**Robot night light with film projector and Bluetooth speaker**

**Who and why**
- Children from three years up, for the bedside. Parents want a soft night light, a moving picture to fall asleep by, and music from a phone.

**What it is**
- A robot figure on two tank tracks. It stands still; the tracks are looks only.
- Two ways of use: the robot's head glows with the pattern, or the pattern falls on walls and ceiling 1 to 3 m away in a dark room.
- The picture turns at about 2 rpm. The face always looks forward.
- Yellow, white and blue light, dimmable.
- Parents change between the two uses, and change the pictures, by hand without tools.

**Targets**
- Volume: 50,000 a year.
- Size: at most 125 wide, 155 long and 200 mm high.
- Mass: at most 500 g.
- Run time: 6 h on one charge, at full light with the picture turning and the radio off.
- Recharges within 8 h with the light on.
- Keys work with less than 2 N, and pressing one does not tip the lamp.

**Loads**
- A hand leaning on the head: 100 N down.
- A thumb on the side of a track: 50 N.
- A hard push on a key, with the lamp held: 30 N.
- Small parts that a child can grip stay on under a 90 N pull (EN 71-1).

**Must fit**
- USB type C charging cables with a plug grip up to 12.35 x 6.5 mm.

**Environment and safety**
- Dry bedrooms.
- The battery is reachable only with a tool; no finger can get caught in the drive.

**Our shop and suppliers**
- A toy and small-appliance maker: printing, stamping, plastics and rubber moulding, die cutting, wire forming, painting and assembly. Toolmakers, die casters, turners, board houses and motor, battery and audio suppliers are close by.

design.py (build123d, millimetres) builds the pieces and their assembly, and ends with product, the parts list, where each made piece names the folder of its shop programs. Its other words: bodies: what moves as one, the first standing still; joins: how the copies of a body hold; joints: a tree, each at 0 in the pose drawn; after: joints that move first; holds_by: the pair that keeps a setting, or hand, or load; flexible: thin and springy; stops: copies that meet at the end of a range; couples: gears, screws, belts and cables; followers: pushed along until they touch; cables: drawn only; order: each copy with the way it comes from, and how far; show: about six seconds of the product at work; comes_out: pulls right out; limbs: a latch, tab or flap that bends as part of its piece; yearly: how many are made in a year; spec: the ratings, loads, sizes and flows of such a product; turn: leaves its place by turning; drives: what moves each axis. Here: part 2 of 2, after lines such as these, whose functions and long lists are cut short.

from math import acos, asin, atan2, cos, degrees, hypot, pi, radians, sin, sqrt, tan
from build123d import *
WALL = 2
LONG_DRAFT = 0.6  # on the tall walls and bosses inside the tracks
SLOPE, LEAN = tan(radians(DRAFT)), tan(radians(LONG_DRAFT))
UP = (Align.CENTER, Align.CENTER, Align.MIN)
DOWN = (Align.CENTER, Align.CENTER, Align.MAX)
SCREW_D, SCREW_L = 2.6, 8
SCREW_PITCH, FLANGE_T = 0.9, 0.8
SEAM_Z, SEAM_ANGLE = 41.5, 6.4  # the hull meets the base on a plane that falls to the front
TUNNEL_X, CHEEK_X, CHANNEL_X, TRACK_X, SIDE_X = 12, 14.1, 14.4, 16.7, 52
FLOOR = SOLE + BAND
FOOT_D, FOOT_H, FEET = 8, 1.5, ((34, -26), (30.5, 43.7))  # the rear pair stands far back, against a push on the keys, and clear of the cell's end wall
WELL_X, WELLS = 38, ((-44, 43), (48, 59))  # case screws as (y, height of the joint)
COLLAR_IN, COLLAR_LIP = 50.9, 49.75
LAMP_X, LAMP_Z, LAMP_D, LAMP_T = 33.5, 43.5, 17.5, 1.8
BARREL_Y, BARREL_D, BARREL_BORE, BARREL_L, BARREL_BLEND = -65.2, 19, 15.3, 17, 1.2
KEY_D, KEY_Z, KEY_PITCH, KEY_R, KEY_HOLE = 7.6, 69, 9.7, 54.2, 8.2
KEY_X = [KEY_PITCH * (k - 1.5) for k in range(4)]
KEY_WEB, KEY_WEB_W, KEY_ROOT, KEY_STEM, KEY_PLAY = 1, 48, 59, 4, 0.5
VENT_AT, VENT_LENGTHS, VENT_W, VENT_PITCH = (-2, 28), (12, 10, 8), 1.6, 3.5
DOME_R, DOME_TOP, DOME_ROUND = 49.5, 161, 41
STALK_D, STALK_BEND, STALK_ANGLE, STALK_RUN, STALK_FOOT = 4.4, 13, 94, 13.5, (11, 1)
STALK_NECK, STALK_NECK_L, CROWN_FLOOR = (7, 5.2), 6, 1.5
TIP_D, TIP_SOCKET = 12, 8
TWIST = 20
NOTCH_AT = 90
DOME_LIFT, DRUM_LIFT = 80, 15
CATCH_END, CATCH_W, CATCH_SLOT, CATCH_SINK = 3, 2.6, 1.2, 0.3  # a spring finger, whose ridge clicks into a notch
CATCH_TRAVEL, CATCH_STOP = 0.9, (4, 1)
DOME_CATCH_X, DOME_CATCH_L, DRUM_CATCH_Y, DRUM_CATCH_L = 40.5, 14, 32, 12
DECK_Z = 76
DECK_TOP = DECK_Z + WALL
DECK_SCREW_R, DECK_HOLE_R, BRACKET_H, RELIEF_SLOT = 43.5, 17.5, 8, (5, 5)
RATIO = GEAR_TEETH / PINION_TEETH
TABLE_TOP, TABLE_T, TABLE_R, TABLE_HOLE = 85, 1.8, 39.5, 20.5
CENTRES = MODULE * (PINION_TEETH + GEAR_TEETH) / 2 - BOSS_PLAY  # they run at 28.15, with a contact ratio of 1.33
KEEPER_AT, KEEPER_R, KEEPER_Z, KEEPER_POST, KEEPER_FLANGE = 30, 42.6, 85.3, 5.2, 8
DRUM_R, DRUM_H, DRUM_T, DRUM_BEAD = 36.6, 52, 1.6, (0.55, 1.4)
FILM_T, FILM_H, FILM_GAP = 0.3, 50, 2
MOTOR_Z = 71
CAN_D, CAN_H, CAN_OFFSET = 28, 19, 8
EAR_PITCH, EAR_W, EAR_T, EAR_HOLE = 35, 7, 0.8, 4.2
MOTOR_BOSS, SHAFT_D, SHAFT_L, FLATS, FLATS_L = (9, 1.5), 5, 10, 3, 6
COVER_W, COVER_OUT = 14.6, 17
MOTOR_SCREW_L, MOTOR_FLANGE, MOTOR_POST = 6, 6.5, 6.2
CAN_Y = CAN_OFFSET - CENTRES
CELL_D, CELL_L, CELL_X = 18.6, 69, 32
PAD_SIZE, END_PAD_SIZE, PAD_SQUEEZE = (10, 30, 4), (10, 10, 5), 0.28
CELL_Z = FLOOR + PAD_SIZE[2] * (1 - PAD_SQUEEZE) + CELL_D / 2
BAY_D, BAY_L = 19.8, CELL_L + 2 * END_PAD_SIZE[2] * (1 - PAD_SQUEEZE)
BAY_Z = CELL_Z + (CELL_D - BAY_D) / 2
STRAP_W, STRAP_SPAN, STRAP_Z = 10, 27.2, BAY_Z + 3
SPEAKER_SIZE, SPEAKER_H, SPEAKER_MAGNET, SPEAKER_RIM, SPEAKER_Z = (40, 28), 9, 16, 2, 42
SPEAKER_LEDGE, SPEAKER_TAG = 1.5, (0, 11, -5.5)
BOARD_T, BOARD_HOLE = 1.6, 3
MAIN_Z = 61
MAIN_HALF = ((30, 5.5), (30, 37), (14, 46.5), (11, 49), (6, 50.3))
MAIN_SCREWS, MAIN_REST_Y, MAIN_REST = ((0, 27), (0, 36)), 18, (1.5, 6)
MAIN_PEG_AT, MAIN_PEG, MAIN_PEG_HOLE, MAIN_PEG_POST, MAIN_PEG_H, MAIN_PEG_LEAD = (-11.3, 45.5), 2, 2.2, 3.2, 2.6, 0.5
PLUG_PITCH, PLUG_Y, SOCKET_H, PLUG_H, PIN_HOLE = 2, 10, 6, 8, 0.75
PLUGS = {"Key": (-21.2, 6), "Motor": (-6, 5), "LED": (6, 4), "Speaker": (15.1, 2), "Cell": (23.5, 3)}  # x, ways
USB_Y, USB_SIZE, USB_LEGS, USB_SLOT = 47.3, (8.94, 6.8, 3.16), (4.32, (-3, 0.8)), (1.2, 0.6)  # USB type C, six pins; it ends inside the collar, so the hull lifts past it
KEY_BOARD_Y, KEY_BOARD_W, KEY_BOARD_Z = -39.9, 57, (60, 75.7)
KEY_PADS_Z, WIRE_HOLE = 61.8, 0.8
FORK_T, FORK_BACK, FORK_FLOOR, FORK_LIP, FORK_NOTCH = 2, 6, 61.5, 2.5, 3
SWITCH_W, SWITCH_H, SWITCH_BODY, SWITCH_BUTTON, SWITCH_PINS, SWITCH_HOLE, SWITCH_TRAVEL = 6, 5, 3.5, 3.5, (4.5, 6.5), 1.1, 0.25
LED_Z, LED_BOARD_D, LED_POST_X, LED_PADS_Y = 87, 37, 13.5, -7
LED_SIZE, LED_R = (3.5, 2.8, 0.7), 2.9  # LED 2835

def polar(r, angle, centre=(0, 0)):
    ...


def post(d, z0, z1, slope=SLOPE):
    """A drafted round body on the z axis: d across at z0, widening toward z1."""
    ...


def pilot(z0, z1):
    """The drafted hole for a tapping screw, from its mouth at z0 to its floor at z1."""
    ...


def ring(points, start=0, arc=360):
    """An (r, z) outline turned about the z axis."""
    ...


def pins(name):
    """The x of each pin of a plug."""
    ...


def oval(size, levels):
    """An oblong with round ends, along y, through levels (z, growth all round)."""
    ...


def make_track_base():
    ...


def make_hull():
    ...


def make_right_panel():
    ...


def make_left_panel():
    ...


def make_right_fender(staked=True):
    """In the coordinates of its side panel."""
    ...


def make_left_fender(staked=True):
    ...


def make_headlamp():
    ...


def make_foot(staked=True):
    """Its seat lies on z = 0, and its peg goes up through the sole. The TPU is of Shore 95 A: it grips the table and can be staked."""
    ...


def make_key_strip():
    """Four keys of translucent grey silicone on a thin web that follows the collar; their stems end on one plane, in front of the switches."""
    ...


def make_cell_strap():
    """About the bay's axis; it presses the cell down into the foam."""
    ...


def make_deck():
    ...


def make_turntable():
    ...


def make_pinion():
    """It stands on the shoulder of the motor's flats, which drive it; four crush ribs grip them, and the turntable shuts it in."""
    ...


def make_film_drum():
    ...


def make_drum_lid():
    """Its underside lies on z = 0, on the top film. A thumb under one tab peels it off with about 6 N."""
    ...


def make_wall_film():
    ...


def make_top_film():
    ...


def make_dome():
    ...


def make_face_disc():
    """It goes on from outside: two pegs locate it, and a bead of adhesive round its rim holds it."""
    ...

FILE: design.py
def tip_place():
    """The antenna tip's centre over the dome's crown; its z axis runs on along the stalk."""
    y, z = polar(STALK_RUN, 90 - STALK_ANGLE, polar(STALK_BEND, 180 - STALK_ANGLE, (STALK_BEND, 0)))
    return Location((0, y, z), (-STALK_ANGLE, 0, 0))


def make_antenna_tip():
    with BuildPart() as tip:
        Sphere(TIP_D / 2)
        add(post(STALK_D - 0.3, TIP_SOCKET - TIP_D / 2, -TIP_D / 2), mode=Mode.SUBTRACT)
    return tip.part


def make_antenna():
    """Its foot stands on z = 0, on the dome's crown. The TPU is of Shore 60 D: it springs back, bonds to the ABS tip and holds a tapping screw."""
    tip = make_antenna_tip().moved(tip_place())
    with BuildPart() as antenna:
        with BuildLine(Plane.YZ) as path:
            bend = CenterArc((STALK_BEND, 0), STALK_BEND, 180, -STALK_ANGLE)
            PolarLine(bend @ 1, STALK_RUN + TIP_SOCKET - TIP_D / 2 + 1, 90 - STALK_ANGLE)
        with BuildSketch():
            Circle(STALK_D / 2)
        sweep(path=path.line)
        add(tip, mode=Mode.SUBTRACT)
        Cone(STALK_FOOT[0] / 2, STALK_FOOT[0] / 2 - 0.5, STALK_FOOT[1], align=UP)
        add(oval(STALK_NECK, ((-STALK_NECK_L, -0.5), (1 - STALK_NECK_L, -0.1), (0, 0))))  # keyed neck with a lead-in
        add(pilot(-STALK_NECK_L, SCREW_L - STALK_NECK_L - CROWN_FLOOR + 0.7), mode=Mode.SUBTRACT)
    return antenna.part


# ---------------------------------------------------------------- boards

def main_outline():
    return [*MAIN_HALF, *[(-x, y) for x, y in reversed(MAIN_HALF)]]


def key_outline():
    """The key board lies with its switches up; its y is the height above the keys."""
    half, low, top, notch = KEY_BOARD_W / 2, KEY_BOARD_Z[0] - KEY_Z, KEY_BOARD_Z[1] - KEY_Z, FORK_FLOOR - KEY_Z
    near, far = KEY_PITCH - FORK_NOTCH / 2, KEY_PITCH + FORK_NOTCH / 2
    right = [(near, low), (near, notch), (far, notch), (far, low), (half, low), (half, top - 2), (half - 2, top)]
    return [*right, *[(-x, y) for x, y in reversed(right)]]


def usb_legs():
    return [(side * USB_LEGS[0], y) for side in (-1, 1) for y in USB_LEGS[1]]


def make_main_board():
    with BuildPart() as board:
        with BuildSketch():
            Polygon(*main_outline(), align=None)
            with Locations(*MAIN_SCREWS):
                Circle(BOARD_HOLE / 2, mode=Mode.SUBTRACT)
            with Locations(MAIN_PEG_AT):
                Circle(MAIN_PEG_HOLE / 2, mode=Mode.SUBTRACT)
            with Locations(*[(x, PLUG_Y) for name in PLUGS for x in pins(name)]):
                Circle(PIN_HOLE / 2, mode=Mode.SUBTRACT)
            with Locations(*[(x, USB_Y + y) for x, y in usb_legs()]):
                SlotOverall(*USB_SLOT, rotation=90, mode=Mode.SUBTRACT)
        extrude(amount=BOARD_T)
    return board.part


def make_key_board():
    with BuildPart() as board:
        with BuildSketch():
            Polygon(*key_outline(), align=None)
            with Locations(*[(x, 0) for x in KEY_X]):
                with GridLocations(*SWITCH_PINS, 2, 2):
                    Circle(SWITCH_HOLE / 2, mode=Mode.SUBTRACT)
            with Locations(*[(x, KEY_PADS_Z - KEY_Z) for x in pins("Key")]):
                Circle(WIRE_HOLE / 2, mode=Mode.SUBTRACT)
        extrude(amount=BOARD_T)
    return board.part


def make_led_board():
    with BuildPart() as board:
        with BuildSketch():
            Circle(LED_BOARD_D / 2)
            with GridLocations(2 * LED_POST_X, 0, 2, 1):
                Circle(BOARD_HOLE / 2, mode=Mode.SUBTRACT)
            with Locations(*[(x, LED_PADS_Y) for x in pins("LED")]):
                Circle(WIRE_HOLE / 2, mode=Mode.SUBTRACT)
        extrude(amount=BOARD_T)
    return board.part


# ---------------------------------------------------------------- bought parts

def make_screw(length=SCREW_L, flange=0):
    d = SCREW_D
    head, high = 0.95 * d, 0.83 * d
    with BuildPart() as screw:
        add(ring([(0, -length), (0.1 * d, -length), (d / 2, 0.8 * d - length), (d / 2, 0), (head, 0), (head, 0.55 * high), (0.66 * head, high), (0, high)]))
        if flange:
            Cylinder(flange / 2, FLANGE_T, align=UP)
        with Locations((0, 0, high)):  # cross recess
            for angle in (0, 90):
                Box(d, 0.2 * d, high / 2, rotation=(0, 0, angle), align=DOWN, mode=Mode.SUBTRACT)
    return screw.part


def make_keeper_screw():
    return make_screw(SCREW_L, KEEPER_FLANGE)


def make_motor_screw():
    return make_screw(MOTOR_SCREW_L, MOTOR_FLANGE)


def make_cell_pad():
    with BuildPart() as pad:
        Box(*PAD_SIZE, align=UP)
    return pad.part


def make_end_pad():
    with BuildPart() as pad:
        Box(*END_PAD_SIZE, align=UP)
    return pad.part


def make_motor():
    """The ears' face lies on z = 0 and the shaft on the z axis."""
    with BuildPart() as motor:
        with Locations((0, -CAN_OFFSET, 0)):
            Cylinder(CAN_D / 2, CAN_H, align=DOWN)
        fillet(motor.edges().group_by(Axis.Z)[0], 0.8)
        with BuildSketch():
            with Locations((0, -CAN_OFFSET)):
                SlotOverall(EAR_PITCH + EAR_W, EAR_W)
                with GridLocations(EAR_PITCH, 0, 2, 1):
                    Circle(EAR_HOLE / 2, mode=Mode.SUBTRACT)
        extrude(amount=-EAR_T)
        Cylinder(MOTOR_BOSS[0] / 2, MOTOR_BOSS[1], align=UP)
        Cylinder(SHAFT_D / 2 + 0.05, 12, mode=Mode.SUBTRACT)  # the shaft's bearing
    return motor.part


def make_motor_cover():
    with BuildPart() as cover:
        with Locations((0, -CAN_OFFSET, 1 - CAN_H)):
            Box(COVER_W, COVER_OUT, CAN_H - 2.5, align=(Align.CENTER, Align.MAX, Align.MIN))
        fillet(cover.edges().filter_by(Axis.Z), 1)
        with Locations((0, -CAN_OFFSET, 0)):
            Cylinder(CAN_D / 2, CAN_H, align=DOWN, mode=Mode.SUBTRACT)
    return cover.part


def make_motor_shaft():
    with BuildPart() as shaft:
        with Locations((0, 0, SHAFT_L)):
            Cylinder(SHAFT_D / 2, SHAFT_L + 5.5, align=DOWN)
            with GridLocations(0, FLATS + SHAFT_D, 1, 2):
                Box(SHAFT_D, SHAFT_D, FLATS_L, align=DOWN, mode=Mode.SUBTRACT)
    return shaft.part


def make_cell():
    with BuildPart() as cell:
        Cylinder(CELL_D / 2, CELL_L)
        chamfer(cell.edges().filter_by(GeomType.CIRCLE), 0.5)
    return cell.part


def make_speaker():
    """Its rim lies on z = 0 and it sounds toward +z."""
    with BuildPart() as speaker:
        add(oval(SPEAKER_SIZE, ((0, 0), (-SPEAKER_RIM, 0))))
        add(oval(SPEAKER_SIZE, ((-SPEAKER_RIM, -2), (SPEAKER_TAG[2] + 1, -5))))
        Cylinder(SPEAKER_MAGNET / 2, SPEAKER_H, align=DOWN)
        add(oval(SPEAKER_SIZE, ((0, -2.5), (-1, -2.5), (-3.7, -5.5))), mode=Mode.SUBTRACT)
        with Locations(SPEAKER_TAG):  # solder tags
            Box(8, 3.5, 1, align=UP)
    return speaker.part


def make_speaker_cone():
    with BuildPart() as cone:
        add(oval(SPEAKER_SIZE, ((-0.2, -2.5), (-0.6, -2.5), (-3, -9))))
        add(oval(SPEAKER_SIZE, ((-0.2, -3), (-2.6, -9.2))), mode=Mode.SUBTRACT)
    return cone.part


def make_switch():
    with BuildPart() as switch:
        Box(SWITCH_W, SWITCH_W, SWITCH_BODY, align=UP)
        with Locations((0, 0, SWITCH_BODY)):
            Cylinder(SWITCH_BUTTON / 2 + 0.1, 2.6, mode=Mode.SUBTRACT)
        with GridLocations(*SWITCH_PINS, 2, 2):
            with Locations((0, 0, 1.3)):
                Box(0.7, 0.3, 4.8, align=DOWN)
                Box(0.7, 0.6, 0.3, align=DOWN)
    return switch.part


def make_switch_button():
    with BuildPart() as button:
        with Locations((0, 0, SWITCH_H)):
            Cylinder(SWITCH_BUTTON / 2, SWITCH_H - SWITCH_BODY + 0.8, align=DOWN)
    return button.part


def make_led():
    with BuildPart() as led:
        Box(*LED_SIZE, align=UP)
    return led.part


def make_usb_socket():
    wide, long, high = USB_SIZE
    with BuildPart() as socket:
        with BuildSketch(Plane.XZ):
            with Locations((0, high / 2)):
                RectangleRounded(wide, high, 1.2)
        extrude(amount=long / 2, both=True)
        with BuildSketch(Plane.XZ.offset(-long / 2)):
            with Locations((0, high / 2)):
                SlotOverall(8.34, 2.56)
                Rectangle(6.7, 0.7, mode=Mode.SUBTRACT)  # the tongue
        extrude(amount=6.2, mode=Mode.SUBTRACT)
        with Locations(*[(x, y, high / 2) for x, y in usb_legs()]):
            Box(0.3, 0.8, high / 2 + 1, align=DOWN)
    return socket.part


def make_socket(ways):
    span = PLUG_PITCH * (ways - 1)
    with BuildPart() as socket:
        with Locations((0, -0.55, 0)):
            Box(span + 3.9, 4.5, SOCKET_H, align=UP)
        with Locations((0, -0.55, 1.5)):
            Box(span + 2.9, 3.5, SOCKET_H, align=UP, mode=Mode.SUBTRACT)
        with Locations((0, 1.45, 2.5)):  # the key's slot
            Box(span - 0.4, 1, SOCKET_H, align=UP, mode=Mode.SUBTRACT)
        with GridLocations(PLUG_PITCH, 0, ways, 1):
            Box(0.5, 0.5, 3.4, align=DOWN)
    return socket.part


def make_plug(ways):
    span = PLUG_PITCH * (ways - 1)
    with BuildPart() as plug:
        with Locations((0, -0.55, PLUG_H)):
            Box(span + 2.85, 3.45, PLUG_H - 1.5, align=DOWN)
            Box(span + 3.8, 4.5, PLUG_H - SOCKET_H, align=DOWN)
        with Locations((0, 1.3, SOCKET_H)):  # key
            Box(span - 0.6, 0.6, 3, align=DOWN)
    return plug.part


# ---------------------------------------------------------------- places

def side_place(side, x=SIDE_X):
    """A side panel and its fender lean with the track's draft."""
    return Pos(side * x, 0, SEAM_Z) * Rot(0, side * LONG_DRAFT, 0) * Pos(0, 0, -SEAM_Z)


MAIN_TOP, LED_TOP = MAIN_Z + BOARD_T, LED_Z + BOARD_T
MOTOR_AT = Location((0, -CENTRES, MOTOR_Z), (0, 0, 180))
SPEAKER_AT = Location((0, 0, SPEAKER_Z), (0, 180, 0))
KEY_BOARD_AT = Location((0, KEY_BOARD_Y + BOARD_T, KEY_Z), (90, 0, 0))
LED_ANGLES = (90, 210, 330)


def plug_place(name):
    return Pos(PLUGS[name][0], PLUG_Y, MAIN_TOP)


def led_place(k):
    return Pos(*polar(LED_R, LED_ANGLES[k]), LED_TOP)


if __name__ == "__main__":
    screw, motor_screw, keeper_screw, foot, headlamp = make_screw(), make_motor_screw(), make_keeper_screw(), make_foot(), make_headlamp()
    switch, switch_button, led, end_pad = make_switch(), make_switch_button(), make_led(), make_end_pad()
    assembly = Compound(children=[
        Location() * make_track_base(),  # Track base-1
        Location() * make_hull(),  # Hull-1
        side_place(1) * make_right_panel(),  # Right side panel-1
        side_place(-1) * make_left_panel(),  # Left side panel-1
        side_place(1) * make_right_fender(),  # Right fender-1
        side_place(-1) * make_left_fender(),  # Left fender-1
        *[Location((x, BARREL_Y, LAMP_Z), (90, 0, 0)) * headlamp for x in (-LAMP_X, LAMP_X)],  # Headlamp
        Location() * make_key_strip(),  # Key strip-1
        Location() * make_dome(),  # Dome-1
        Location() * make_face_disc(),  # Face-1
        Pos(0, 0, DOME_TOP) * make_antenna(),  # Antenna-1
        Pos(0, 0, DOME_TOP) * tip_place() * make_antenna_tip(),  # Antenna tip-1
        Location() * make_deck(),  # Deck-1
        Location() * make_turntable(),  # Turntable-1
        MOTOR_AT * Pos(0, 0, SHAFT_L - FLATS_L) * make_pinion(),  # Pinion-1
        Pos(0, 0, TABLE_TOP) * make_film_drum(),  # Film drum-1
        Pos(0, 0, TABLE_TOP + DRUM_T) * make_wall_film(),  # Wall film-1
        Pos(0, 0, TABLE_TOP + DRUM_H) * make_top_film(),  # Top film-1
        Pos(0, 0, TABLE_TOP + DRUM_H + FILM_T) * make_drum_lid(),  # Drum lid-1
        MOTOR_AT * make_motor(),  # Stepper motor-1
        MOTOR_AT * make_motor_cover(),  # Stepper cover-1
        MOTOR_AT * make_motor_shaft(),  # Stepper shaft-1
        Location((CELL_X, 0, CELL_Z), (90, 0, 0)) * make_cell(),  # Lithium cell-1
        Pos(CELL_X, 0, FLOOR) * make_cell_pad(),  # Cell pad-1
        *[Location((CELL_X, side * (BAY_L / 2 - END_PAD_SIZE[1] / 2 * LEAN), CELL_Z), (side * (90 - LONG_DRAFT), 0, 0)) * end_pad for side in (-1, 1)],  # End pad
        Pos(CELL_X, 0, BAY_Z) * make_cell_strap(),  # Cell strap-1
        SPEAKER_AT * make_speaker(),  # Speaker-1
        SPEAKER_AT * make_speaker_cone(),  # Speaker cone-1
        Pos(0, 0, MAIN_Z) * make_main_board(),  # Main board-1
        Pos(0, USB_Y, MAIN_TOP) * make_usb_socket(),  # USB socket-1
        plug_place("Key") * make_socket(PLUGS["Key"][1]),  # Key socket-1
        plug_place("Key") * make_plug(PLUGS["Key"][1]),  # Key plug-1
        plug_place("Speaker") * make_socket(PLUGS["Speaker"][1]),  # Speaker socket-1
        plug_place("Speaker") * make_plug(PLUGS["Speaker"][1]),  # Speaker plug-1
        plug_place("Motor") * make_socket(PLUGS["Motor"][1]),  # Motor socket-1
        plug_place("Motor") * make_plug(PLUGS["Motor"][1]),  # Motor plug-1
        plug_place("LED") * make_socket(PLUGS["LED"][1]),  # LED socket-1
        plug_place("LED") * make_plug(PLUGS["LED"][1]),  # LED plug-1
        plug_place("Cell") * make_socket(PLUGS["Cell"][1]),  # Cell socket-1
        plug_place("Cell") * make_plug(PLUGS["Cell"][1]),  # Cell plug-1
        KEY_BOARD_AT * make_key_board(),  # Key board-1
        *[KEY_BOARD_AT * Pos(x, 0, BOARD_T) * switch for x in KEY_X],  # Switch
        *[KEY_BOARD_AT * Pos(x, 0, BOARD_T) * switch_button for x in KEY_X],  # Switch button
        Pos(0, 0, LED_Z) * make_led_board(),  # LED board-1
        led_place(0) * led,  # White LED-1
        led_place(1) * led,  # Yellow LED-1
        led_place(2) * led,  # Blue LED-1
        *[Pos(*polar(KEEPER_R, KEEPER_AT + 120 * k), KEEPER_Z) * keeper_screw for k in range(3)],  # Keeper screw
        *[Pos(*polar(DECK_SCREW_R, NOTCH_AT + 120 * k), DECK_TOP) * screw for k in range(3)],  # Deck screw
        *[Pos(x, y, MAIN_TOP) * screw for x, y in MAIN_SCREWS],  # Board screw
        *[Pos(x, 0, LED_TOP) * screw for x in (-LED_POST_X, LED_POST_X)],  # Board screw
        *[Pos(CELL_X + side * STRAP_SPAN / 2, 0, STRAP_Z + WALL) * screw for side in (-1, 1)],  # Strap screw
        *[Location((x, y, z - WALL), (180, 0, 0)) * screw for x in (-WELL_X, WELL_X) for y, z in WELLS],  # Case screw
        *[Location((side * EAR_PITCH / 2, CAN_Y, MOTOR_Z - EAR_T), (180, 0, 0)) * motor_screw for side in (-1, 1)],  # Motor screw
        Location((0, 0, DOME_TOP - STALK_NECK_L - CROWN_FLOOR), (180, 0, 0)) * screw,  # Antenna screw-1
        *[Pos(side * x, y, FOOT_H) * foot for side in (-1, 1) for x, y in FEET],  # Foot
    ])


# ---------------------------------------------------------------- the product

def copies(name, count, first=1):
    return [f"{name}-{k}" for k in range(first, first + count)]


def moulded(folder, material, finish, **more):
    return {"folder": folder, "material": material, "finish": finish, **more}


def bought(name, material, finish, grams, **more):
    return {"bought": name, "material": material, "finish": finish, "grams": grams, **more}


def swing(travel, arm):
    return round(degrees(travel / arm), 1)


def flanged(length, flange, grams):
    thread = {"male": True, "d": SCREW_D, "pitch": -SCREW_PITCH, "from": [0, 0, 0], "to": [0, 0, -length]}
    return bought(f"tapping screw {SCREW_D} x {length} with washer head {flange}, cross recess", "zinc steel", "zinc steel", grams, threads=[thread])


def lead(name, colours, start):
    """The wires of one lead; start(k, x) gives each one's (point, direction) pairs up to the front of the main board, where it rises into its plug."""
    top, bend = MAIN_TOP + PLUG_H, 3.2
    end = lambda x: [((x, PLUG_Y - 2 * bend, top), ABOVE), ((x, PLUG_Y - bend, top + bend), BACK), ((x, PLUG_Y, top), BELOW)]
    return [{"d": 0.9, "finish": f"{colour} plastic", "through": [["frame", list(at), list(way)] for at, way in start(k, x) + end(x)]} for k, (x, colour) in enumerate(zip(pins(name), colours))]


ABOVE, BELOW, FRONT, BACK, RIGHT, LEFT = (0, 0, 1), (0, 0, -1), (0, -1, 0), (0, 1, 0), (1, 0, 0), (-1, 0, 0)
RISE_Y = PLUG_Y - 6.4
BLACK, YELLOW, TINT = "#262626 plastic", "#d4d614 plastic", "#e8a860 translucent plastic"
STEPPER = "small geared stepper 5 V, 1:64, can 28 mm, shaft 5 mm, with slip clutch"
SPEAKER = "oval loudspeaker 40 x 28 x 9, 4 ohm, 2 W"
SWITCH = "tactile push switch, 6 mm square, 5 high, four legs, 12 V 50 mA, 1 N"
SCREW = {"bought": f"TAPPING {SCREW_D}x{SCREW_L}"}
KEY_NAMES = ("power key", "music key", "light key", "turn key")
KEY_SWING = swing(SWITCH_TRAVEL + KEY_PLAY, KEY_Z - KEY_ROOT)
SPEAKER_TAGS = [tuple((SPEAKER_AT * Pos(*SPEAKER_TAG) * Pos(x, 0, 0)).position) for x in (2, -2)]

product = {
    "name": "Robot night light with turning film projector and Bluetooth speaker",
    "yearly": 50000,
    "pieces": {
        "Track base": moulded("track_base", "ABS", BLACK),
        "Hull": moulded("hull", "ABS", BLACK),
        "Right side panel": moulded("right_panel", "ABS", "#353432 plastic"),
        "Left side panel": moulded("left_panel", "ABS", "#353432 plastic"),
        "Right fender": moulded("right_fender", "ABS", YELLOW, set=True),
        "Left fender": moulded("left_fender", "ABS", YELLOW, set=True),
        "Headlamp": moulded("headlamp", "ABS", YELLOW),
        "Key strip": moulded("key_strip", "silicone", "#9a9a9c rubber"),
        "Dome": moulded("dome", "PC", "#f6e2c4 translucent plastic"),
        "Face": moulded("face", "ABS", "#353432 plastic"),
        "Antenna": moulded("antenna", "TPU", "#2e2622 plastic"),
        "Antenna tip": moulded("antenna_tip", "ABS", YELLOW),
        "Deck": moulded("deck", "ABS", "white plastic"),
        "Turntable": moulded("turntable", "acetal (POM)", "white plastic"),
        "Pinion": moulded("pinion", "PA6", "#e8dfc0 plastic"),
        "Film drum": moulded("film_drum", "PC", "clear"),
        "Drum lid": moulded("drum_lid", "PC", "clear"),
        "Cell strap": moulded("cell_strap", "ABS", BLACK),
        "Wall film": {"folder": "wall_film", "material": "PET", "finish": TINT, "flexible": True},
        "Top film": {"folder": "top_film", "material": "PET", "finish": TINT, "flexible": True},
        "Main board": {"folder": "main_board", "material": "FR4", "finish": "green"},
        "Key board": {"folder": "key_board", "material": "FR4", "finish": "green"},
        "LED board": {"folder": "led_board", "material": "FR4", "finish": "white"},
        "Stepper motor": bought(STEPPER, "zinc steel", "zinc steel", 38),
        "Stepper cover": bought(STEPPER, "abs", "blue plastic", 1),
        "Stepper shaft": bought(STEPPER, "steel", "steel", 2),
        "Lithium cell": bought("lithium-ion cell 18650, 3.7 V, 1800 mAh, with protection board, thermistor and three leads", "steel can in a shrink sleeve", "#2f6fd0 plastic", 42),
        "Speaker": bought(SPEAKER, "zinc steel", "zinc steel", 12),
        "Speaker cone": bought(SPEAKER, "paper", "black", 0.4, flexible=True),
        "USB socket": bought("USB type C socket, six pins, 5 V 3 A", "stainless steel", "steel", 0.8),
        **{f"{name} {part}": bought(f"JST PH connector, {ways} ways, 2 A", "PA6", "white plastic", 0.05 * ways) for name, (x, ways) in PLUGS.items() for part in ("socket", "plug")},
        "Switch": bought(SWITCH, "pa6", "black plastic", 0.25),
        "Switch button": bought(SWITCH, "pom", "grey plastic", 0.03),
        **{f"{colour} LED": bought(f"LED 2835, {kind}, 3 V 150 mA", "epoxy", f"{colour.lower()} plastic", 0.03) for colour, kind in (("White", "white"), ("Yellow", "yellow phosphor"), ("Blue", "blue"))},
        "Cell pad": bought("self-adhesive foam pad 10 x 30 x 4", "foam", "black foam", 0.07),
        "End pad": bought("self-adhesive foam pad 10 x 10 x 5", "foam", "black foam", 0.03),
        **{f"{name} screw": SCREW for name in ("Deck", "Board", "Strap", "Case", "Antenna")},
        "Keeper screw": flanged(SCREW_L, KEEPER_FLANGE, 0.7),
        "Motor screw": flanged(MOTOR_SCREW_L, MOTOR_FLANGE, 0.55),
        "Foot": moulded("foot", "TPU", "#262626 rubber", set=True),
    },
    "bodies": {
        "frame": ["Track base-1"],
        "turntable": ["Turntable-1"],
        "pinion": ["Pinion-1", "Stepper shaft-1"],
        "drum": ["Film drum-1", "Wall film-1", "Top film-1", "Drum lid-1"],
        "head": ["Dome-1", "Face-1", "Antenna-1", "Antenna tip-1", "Antenna screw-1"],
        **{f"button {k}": [f"Switch button-{k}"] for k in range(1, 5)},
    },
    "joins": [
        ["Right fender-1", "Right side panel-1", "stake"], ["Left fender-1", "Left side panel-1", "stake"], ["Face-1", "Dome-1", "glue"],
        ["Right side panel-1", "Track base-1", "press"], ["Left side panel-1", "Track base-1", "press"], ["Antenna-1", "Antenna tip-1", "overmould"],
        ["Drum lid-1", "Film drum-1", "snap"],  # it pulls off again by hand, to change the films
        ["Pinion-1", "Stepper shaft-1", "press"], ["Speaker-1", "Track base-1", "glue"], ["USB socket-1", "Main board-1", "solder"],
        *[[pad, "Track base-1", "glue"] for pad in ("Cell pad-1", *copies("End pad", 2))],
        *[[lamp, "Hull-1", "glue"] for lamp in copies("Headlamp", 2)],
        *[[foot, "Track base-1", "stake"] for foot in copies("Foot", 4)],
        *[[switch, "Key board-1", "solder"] for switch in copies("Switch", 4)],
        *[[f"{name} socket-1", "Main board-1", "solder"] for name in PLUGS],
        *[[f"{colour} LED-1", "LED board-1", "solder"] for colour in ("White", "Yellow", "Blue")],
    ],
    "joints": [
        {"name": "film", "type": "hinge", "on": "frame", "moves": "turntable", "at": [0, 0, DECK_TOP], "axis": ABOVE},
        {"name": "motor", "type": "hinge", "on": "frame", "moves": "pinion", "at": [0, -CENTRES, MOTOR_Z], "axis": ABOVE},
        {"name": "dome", "type": "turn-slide", "on": "frame", "moves": "head", "at": [0, 0, DECK_TOP], "axis": ABOVE, "range": {"turn": [0, TWIST], "slide": [0, DOME_LIFT]},
         "after": {"dome.turn": TWIST}, "comes_out": True, "holds_by": "hand"},
        {"name": "drum", "type": "turn-slide", "on": "turntable", "moves": "drum", "at": [0, 0, TABLE_TOP], "axis": ABOVE, "range": {"turn": [0, TWIST], "slide": [0, DRUM_LIFT]},
         "after": {"dome.turn": TWIST, "dome.slide": DOME_LIFT, "drum.turn": TWIST}, "comes_out": True, "holds_by": "hand"},
        *[{"name": f"switch {k}", "type": "slide", "on": "frame", "moves": f"button {k}", "at": [x, KEY_BOARD_Y - SWITCH_H, KEY_Z], "axis": BACK, "range": [0, SWITCH_TRAVEL]}
          for k, x in enumerate(KEY_X, 1)],
    ],
    "stops": [{"joint": "drum.turn", "at": at, "between": ["Film drum-1", "Turntable-1"]} for at in (0, TWIST)],
    "couples": [{"follows": "motor", "drive": "film", "ratio": -RATIO, "between": ["Pinion-1", "Turntable-1"]}],
    # The controller runs the stepper on one phase at a time, pulsed at 80% and 25 kHz to spare the cell.
    # So it gives 0.017 N m, and 0.034 with two phases fully on; the gear pair passes on four fifths; 10.3 rpm make 2.
    # Its own friction clutch slips at 0.06 to 0.12 N m, so a hand that forces the drum puts 26 N at most on a tooth.
    "drives": [{"joint": "film", "by": ["Stepper motor-1", "Stepper shaft-1"], "rated": 0.07, "peak": 0.14, "speed": 12}],
    "limbs": [
        *[{"name": name, "of": "Key strip-1", "box": [[x - KEY_D / 2 - 0.1, -KEY_R - 1, KEY_ROOT], [x + KEY_D / 2 + 0.1, KEY_BOARD_Y, KEY_Z + KEY_D / 2 + 1]],
           "at": [x, -sqrt((COLLAR_IN - KEY_WEB / 2) ** 2 - x ** 2), KEY_ROOT], "axis": LEFT, "range": [0, KEY_SWING]}
          for name, x in zip(KEY_NAMES, KEY_X)],
        {"name": "dome catch", "of": "Deck-1", "box": [[DOME_CATCH_X - 0.5, -DOME_CATCH_L, DECK_Z - 1], [DOME_R + 1, CATCH_END + 0.5, DECK_TOP + 1]],
         "at": [DOME_CATCH_X + 2, -DOME_CATCH_L, DECK_Z + WALL / 2], "axis": LEFT, "range": [0, swing(CATCH_TRAVEL, DOME_CATCH_L)]},
        {"name": "drum catch", "of": "Turntable-1", "box": [[-DRUM_CATCH_L, DRUM_CATCH_Y - CATCH_W / 2 - 0.5, TABLE_TOP - TABLE_T - 0.1], [CATCH_END + 0.5, DRUM_CATCH_Y + CATCH_W / 2 + 0.5, TABLE_TOP + 1]],
         "at": [-DRUM_CATCH_L, DRUM_CATCH_Y, TABLE_TOP - TABLE_T / 2], "axis": BACK, "range": [0, swing(CATCH_TRAVEL, DRUM_CATCH_L)]},
    ],
    "followers": [{"joint": "dome catch", "between": ["dome catch", "Dome-1"], "toward": -1}, {"joint": "drum catch", "between": ["drum catch", "Film drum-1"], "toward": -1},
                  *[{"joint": f"switch {k}", "between": [f"Switch button-{k}", name], "toward": -1} for k, name in enumerate(KEY_NAMES, 1)]],
    # Supply rails, all on the main board:
    #   USB 5 V, 1 A, feeds the charger, which gives the cell 0.4 A and watches its thermistor (cell lead), and through a diode the system rail.
    #   Cell 3.7 V, 1 A at most, has its own protection board and a 1.5 A resettable fuse. A transistor joins it to the system rail only while USB is unplugged, so a charge ends with the lamp on.
    #   System rail 3.3 to 4.7 V, 1 A at most, feeds the amplifier (speaker lead), the step-up and the 3.3 V regulator.
    #   Step-up 5 V, 0.3 A, feeds the stepper, whose four phases four transistors sink (motor lead), and the LEDs, 90 mA each;
    #   three transistors dim them, and light them in turn for mixed colours (LED lead).
    #   Regulator 3.3 V, 0.15 A, feeds the controller. The four keys pull its inputs low, and one output lights the power indicator (key lead).
    # The motor and LED leads are plugged in through the open middle of the deck, after it is screwed down; the LED lead's slack hangs between motor and main board.
    "cables": [
        *lead("Motor", ("blue", "pink", "yellow", "orange", "red"), lambda k, x: [((k - 2, CAN_Y + COVER_OUT, MOTOR_Z - CAN_H + 3), BACK), ((1.3 * k - 3.7, RISE_Y, 60), ABOVE)]),
        *lead("LED", ("red", "white", "yellow", "blue"), lambda k, x: [((x, LED_PADS_Y, LED_Z), BELOW), ((x, RISE_Y - 5.6, MOTOR_Z + 1), BELOW), ((x, RISE_Y - 5.6, 59), BELOW),
                                                                       ((x, RISE_Y - 2.8, 56.2), BACK), ((x, RISE_Y, 59), ABOVE)]),
        *lead("Key", ["green"] * 6, lambda k, x: [((x, KEY_BOARD_Y + BOARD_T, KEY_PADS_Z), BACK), ((x, -24, 52), BELOW), ((x, -11, 40), BACK), ((x, RISE_Y, 52), ABOVE)]),
        *lead("Cell", ("red", "black", "white"), lambda k, x: [((x + CELL_X - PLUGS["Cell"][0], -CELL_L / 2, CELL_Z + 7), FRONT), ((x + 7, -CELL_L / 2 - 3.5, CELL_Z + 11), ABOVE), ((x + 2, -18, 36), BACK), ((x, RISE_Y, 52), ABOVE)]),
        *lead("Speaker", ("red", "black"), lambda k, x: [(SPEAKER_TAGS[k], ABOVE), ((8, 9 - 2 * k, 53.5 - k), (1, -0.5, 0)), ((x, RISE_Y, 59), ABOVE)]),
    ],
    "order": [
        {"put": ["Track base-1"]},
        {"put": copies("Foot", 4), "from": BELOW, "travel": 10},
        {"put": ["Cell pad-1"], "from": ABOVE, "travel": 75},
        *[{"put": [pad], "path": [[0, way, 0], [0, 0, 65]]} for pad, way in zip(copies("End pad", 2), (5, -5))],
        {"put": ["Lithium cell-1"], "from": ABOVE, "travel": 75},
        {"put": ["Cell strap-1"], "from": ABOVE, "travel": 65},
        {"put": copies("Strap screw", 2), "from": ABOVE, "travel": 70},
        {"put": ["Speaker-1", "Speaker cone-1"], "from": ABOVE, "travel": 40},
        {"group": "main", "steps": [{"put": ["Main board-1"]}, {"put": ["USB socket-1", *[f"{name} socket-1" for name in PLUGS]], "from": ABOVE, "travel": 10}]},
        {"put": ["@main"], "from": ABOVE, "travel": 25},
        {"put": copies("Board screw", 2), "from": ABOVE, "travel": 30},
        {"group": "right side", "steps": [{"put": ["Right side panel-1"]}, {"put": ["Right fender-1"], "from": RIGHT, "travel": 15}]},
        {"put": ["@right side"], "from": [LEAN, 0, 1], "travel": 80},
        {"group": "left side", "steps": [{"put": ["Left side panel-1"]}, {"put": ["Left fender-1"], "from": LEFT, "travel": 15}]},
        {"put": ["@left side"], "from": [-LEAN, 0, 1], "travel": 80},
        {"group": "hull", "steps": [{"put": ["Hull-1"]}, {"put": copies("Headlamp", 2), "from": FRONT, "travel": 10}]},
        {"put": ["@hull"], "from": ABOVE, "travel": 50},
        {"put": copies("Case screw", 4), "from": BELOW, "travel": 70},
        {"put": ["Key strip-1"], "path": [[0, 10, 0], [0, 0, 25]]},
        {"group": "keys", "steps": [{"put": ["Key board-1"]}, *[{"put": [f"Switch-{k}", f"Switch button-{k}"], "from": FRONT, "travel": 10} for k in range(1, 5)]]},
        {"put": ["@keys"], "from": ABOVE, "travel": 30},
        {"put": ["Key plug-1", "Speaker plug-1", "Cell plug-1"], "from": ABOVE, "travel": 25},
        {"group": "deck", "steps": [
            {"put": ["Deck-1"]},
            {"put": ["Stepper motor-1", "Stepper cover-1", "Stepper shaft-1"], "from": BELOW, "travel": 20},
            {"put": copies("Motor screw", 2), "from": BELOW, "travel": 30},
            {"put": ["Pinion-1"], "from": ABOVE, "travel": 20}]},
        {"put": ["@deck"], "from": ABOVE, "travel": 40},
        {"put": copies("Deck screw", 3), "from": ABOVE, "travel": 25},

        {"put": ["Motor plug-1", "LED plug-1"], "from": ABOVE, "travel": 30},
        {"group": "light", "steps": [{"put": ["LED board-1"]}, {"put": ["White LED-1", "Yellow LED-1", "Blue LED-1"], "from": ABOVE, "travel": 5}]},
        {"put": ["@light"], "from": ABOVE, "travel": 10},
        {"put": copies("Board screw", 2, 3), "from": ABOVE, "travel": 15},
        {"put": ["Turntable-1"], "from": ABOVE, "travel": 20},
        {"put": copies("Keeper screw", 3), "from": ABOVE, "travel": 15},
        {"group": "drum", "steps": [{"put": ["Film drum-1"]}, {"put": ["Wall film-1"], "from": ABOVE, "travel": 60},
                                    {"put": ["Top film-1"], "from": ABOVE, "travel": 10}, {"put": ["Drum lid-1"], "from": ABOVE, "travel": 15}]},
        {"put": ["@drum"], "turn": {"at": [0, 0, 0], "axis": ABOVE, "angle": TWIST}, "from": ABOVE, "travel": 15},
        {"group": "head", "steps": [{"put": ["Dome-1"]}, {"put": ["Face-1"], "from": FRONT, "travel": 25},
                                    {"group": "antenna", "steps": [{"put": ["Antenna tip-1"]}, {"put": ["Antenna-1"], "from": [0, -sin(radians(STALK_ANGLE)), -cos(radians(STALK_ANGLE))], "travel": 12}]},
                                    {"put": ["@antenna"], "from": ABOVE, "travel": 15}, {"put": ["Antenna screw-1"], "from": BELOW, "travel": 90}]},
        {"put": ["@head"], "turn": {"at": [0, 0, 0], "axis": ABOVE, "angle": TWIST}, "from": ABOVE, "travel": 75},
    ],
    "show": [
        {"move": {"power key": KEY_SWING}, "seconds": 0.3}, {"move": {"power key": 0}, "light": True, "seconds": 0.3},
        *[{"move": {key: angle}, "seconds": 0.2} for key in KEY_NAMES[1:] for angle in (KEY_SWING, 0)],
        {"move": {"dome.turn": TWIST}, "seconds": 0.6}, {"move": {"dome.slide": DOME_LIFT}, "seconds": 1},
        {"move": {"film": 360}, "seconds": 4, "steady": True},
        {"move": {"dome.slide": 0}, "seconds": 1}, {"move": {"dome.turn": 0}, "seconds": 0.5},
    ],
    # Watts and hours are for full light, the motor and the controller with its radio off; music at full volume takes 2 W more.
    # The loads are a hand that leans on the dome, a thumb on the middle or the end of a side panel, and what a key passes on before the finger meets the collar.
    "spec": {"grams": 430, "size": [111, 138, 180], "volts": 3.7, "watts": 1.1, "run_hours": 6,
             "loads": [{"on": "Dome-1", "newtons": 100, "way": BELOW, "at": [0, -15, DOME_TOP - 1]},
                       {"on": "Right side panel-1", "newtons": 50, "way": LEFT, "at": [SIDE_X, 10, VENT_AT[1]]},
                       {"on": "Left side panel-1", "newtons": 50, "way": RIGHT, "at": [-SIDE_X, 58, 32]},
                       {"on": "Key board-1", "newtons": 30, "way": BACK, "at": [KEY_X[-1], KEY_BOARD_Y, KEY_Z]}]},
}
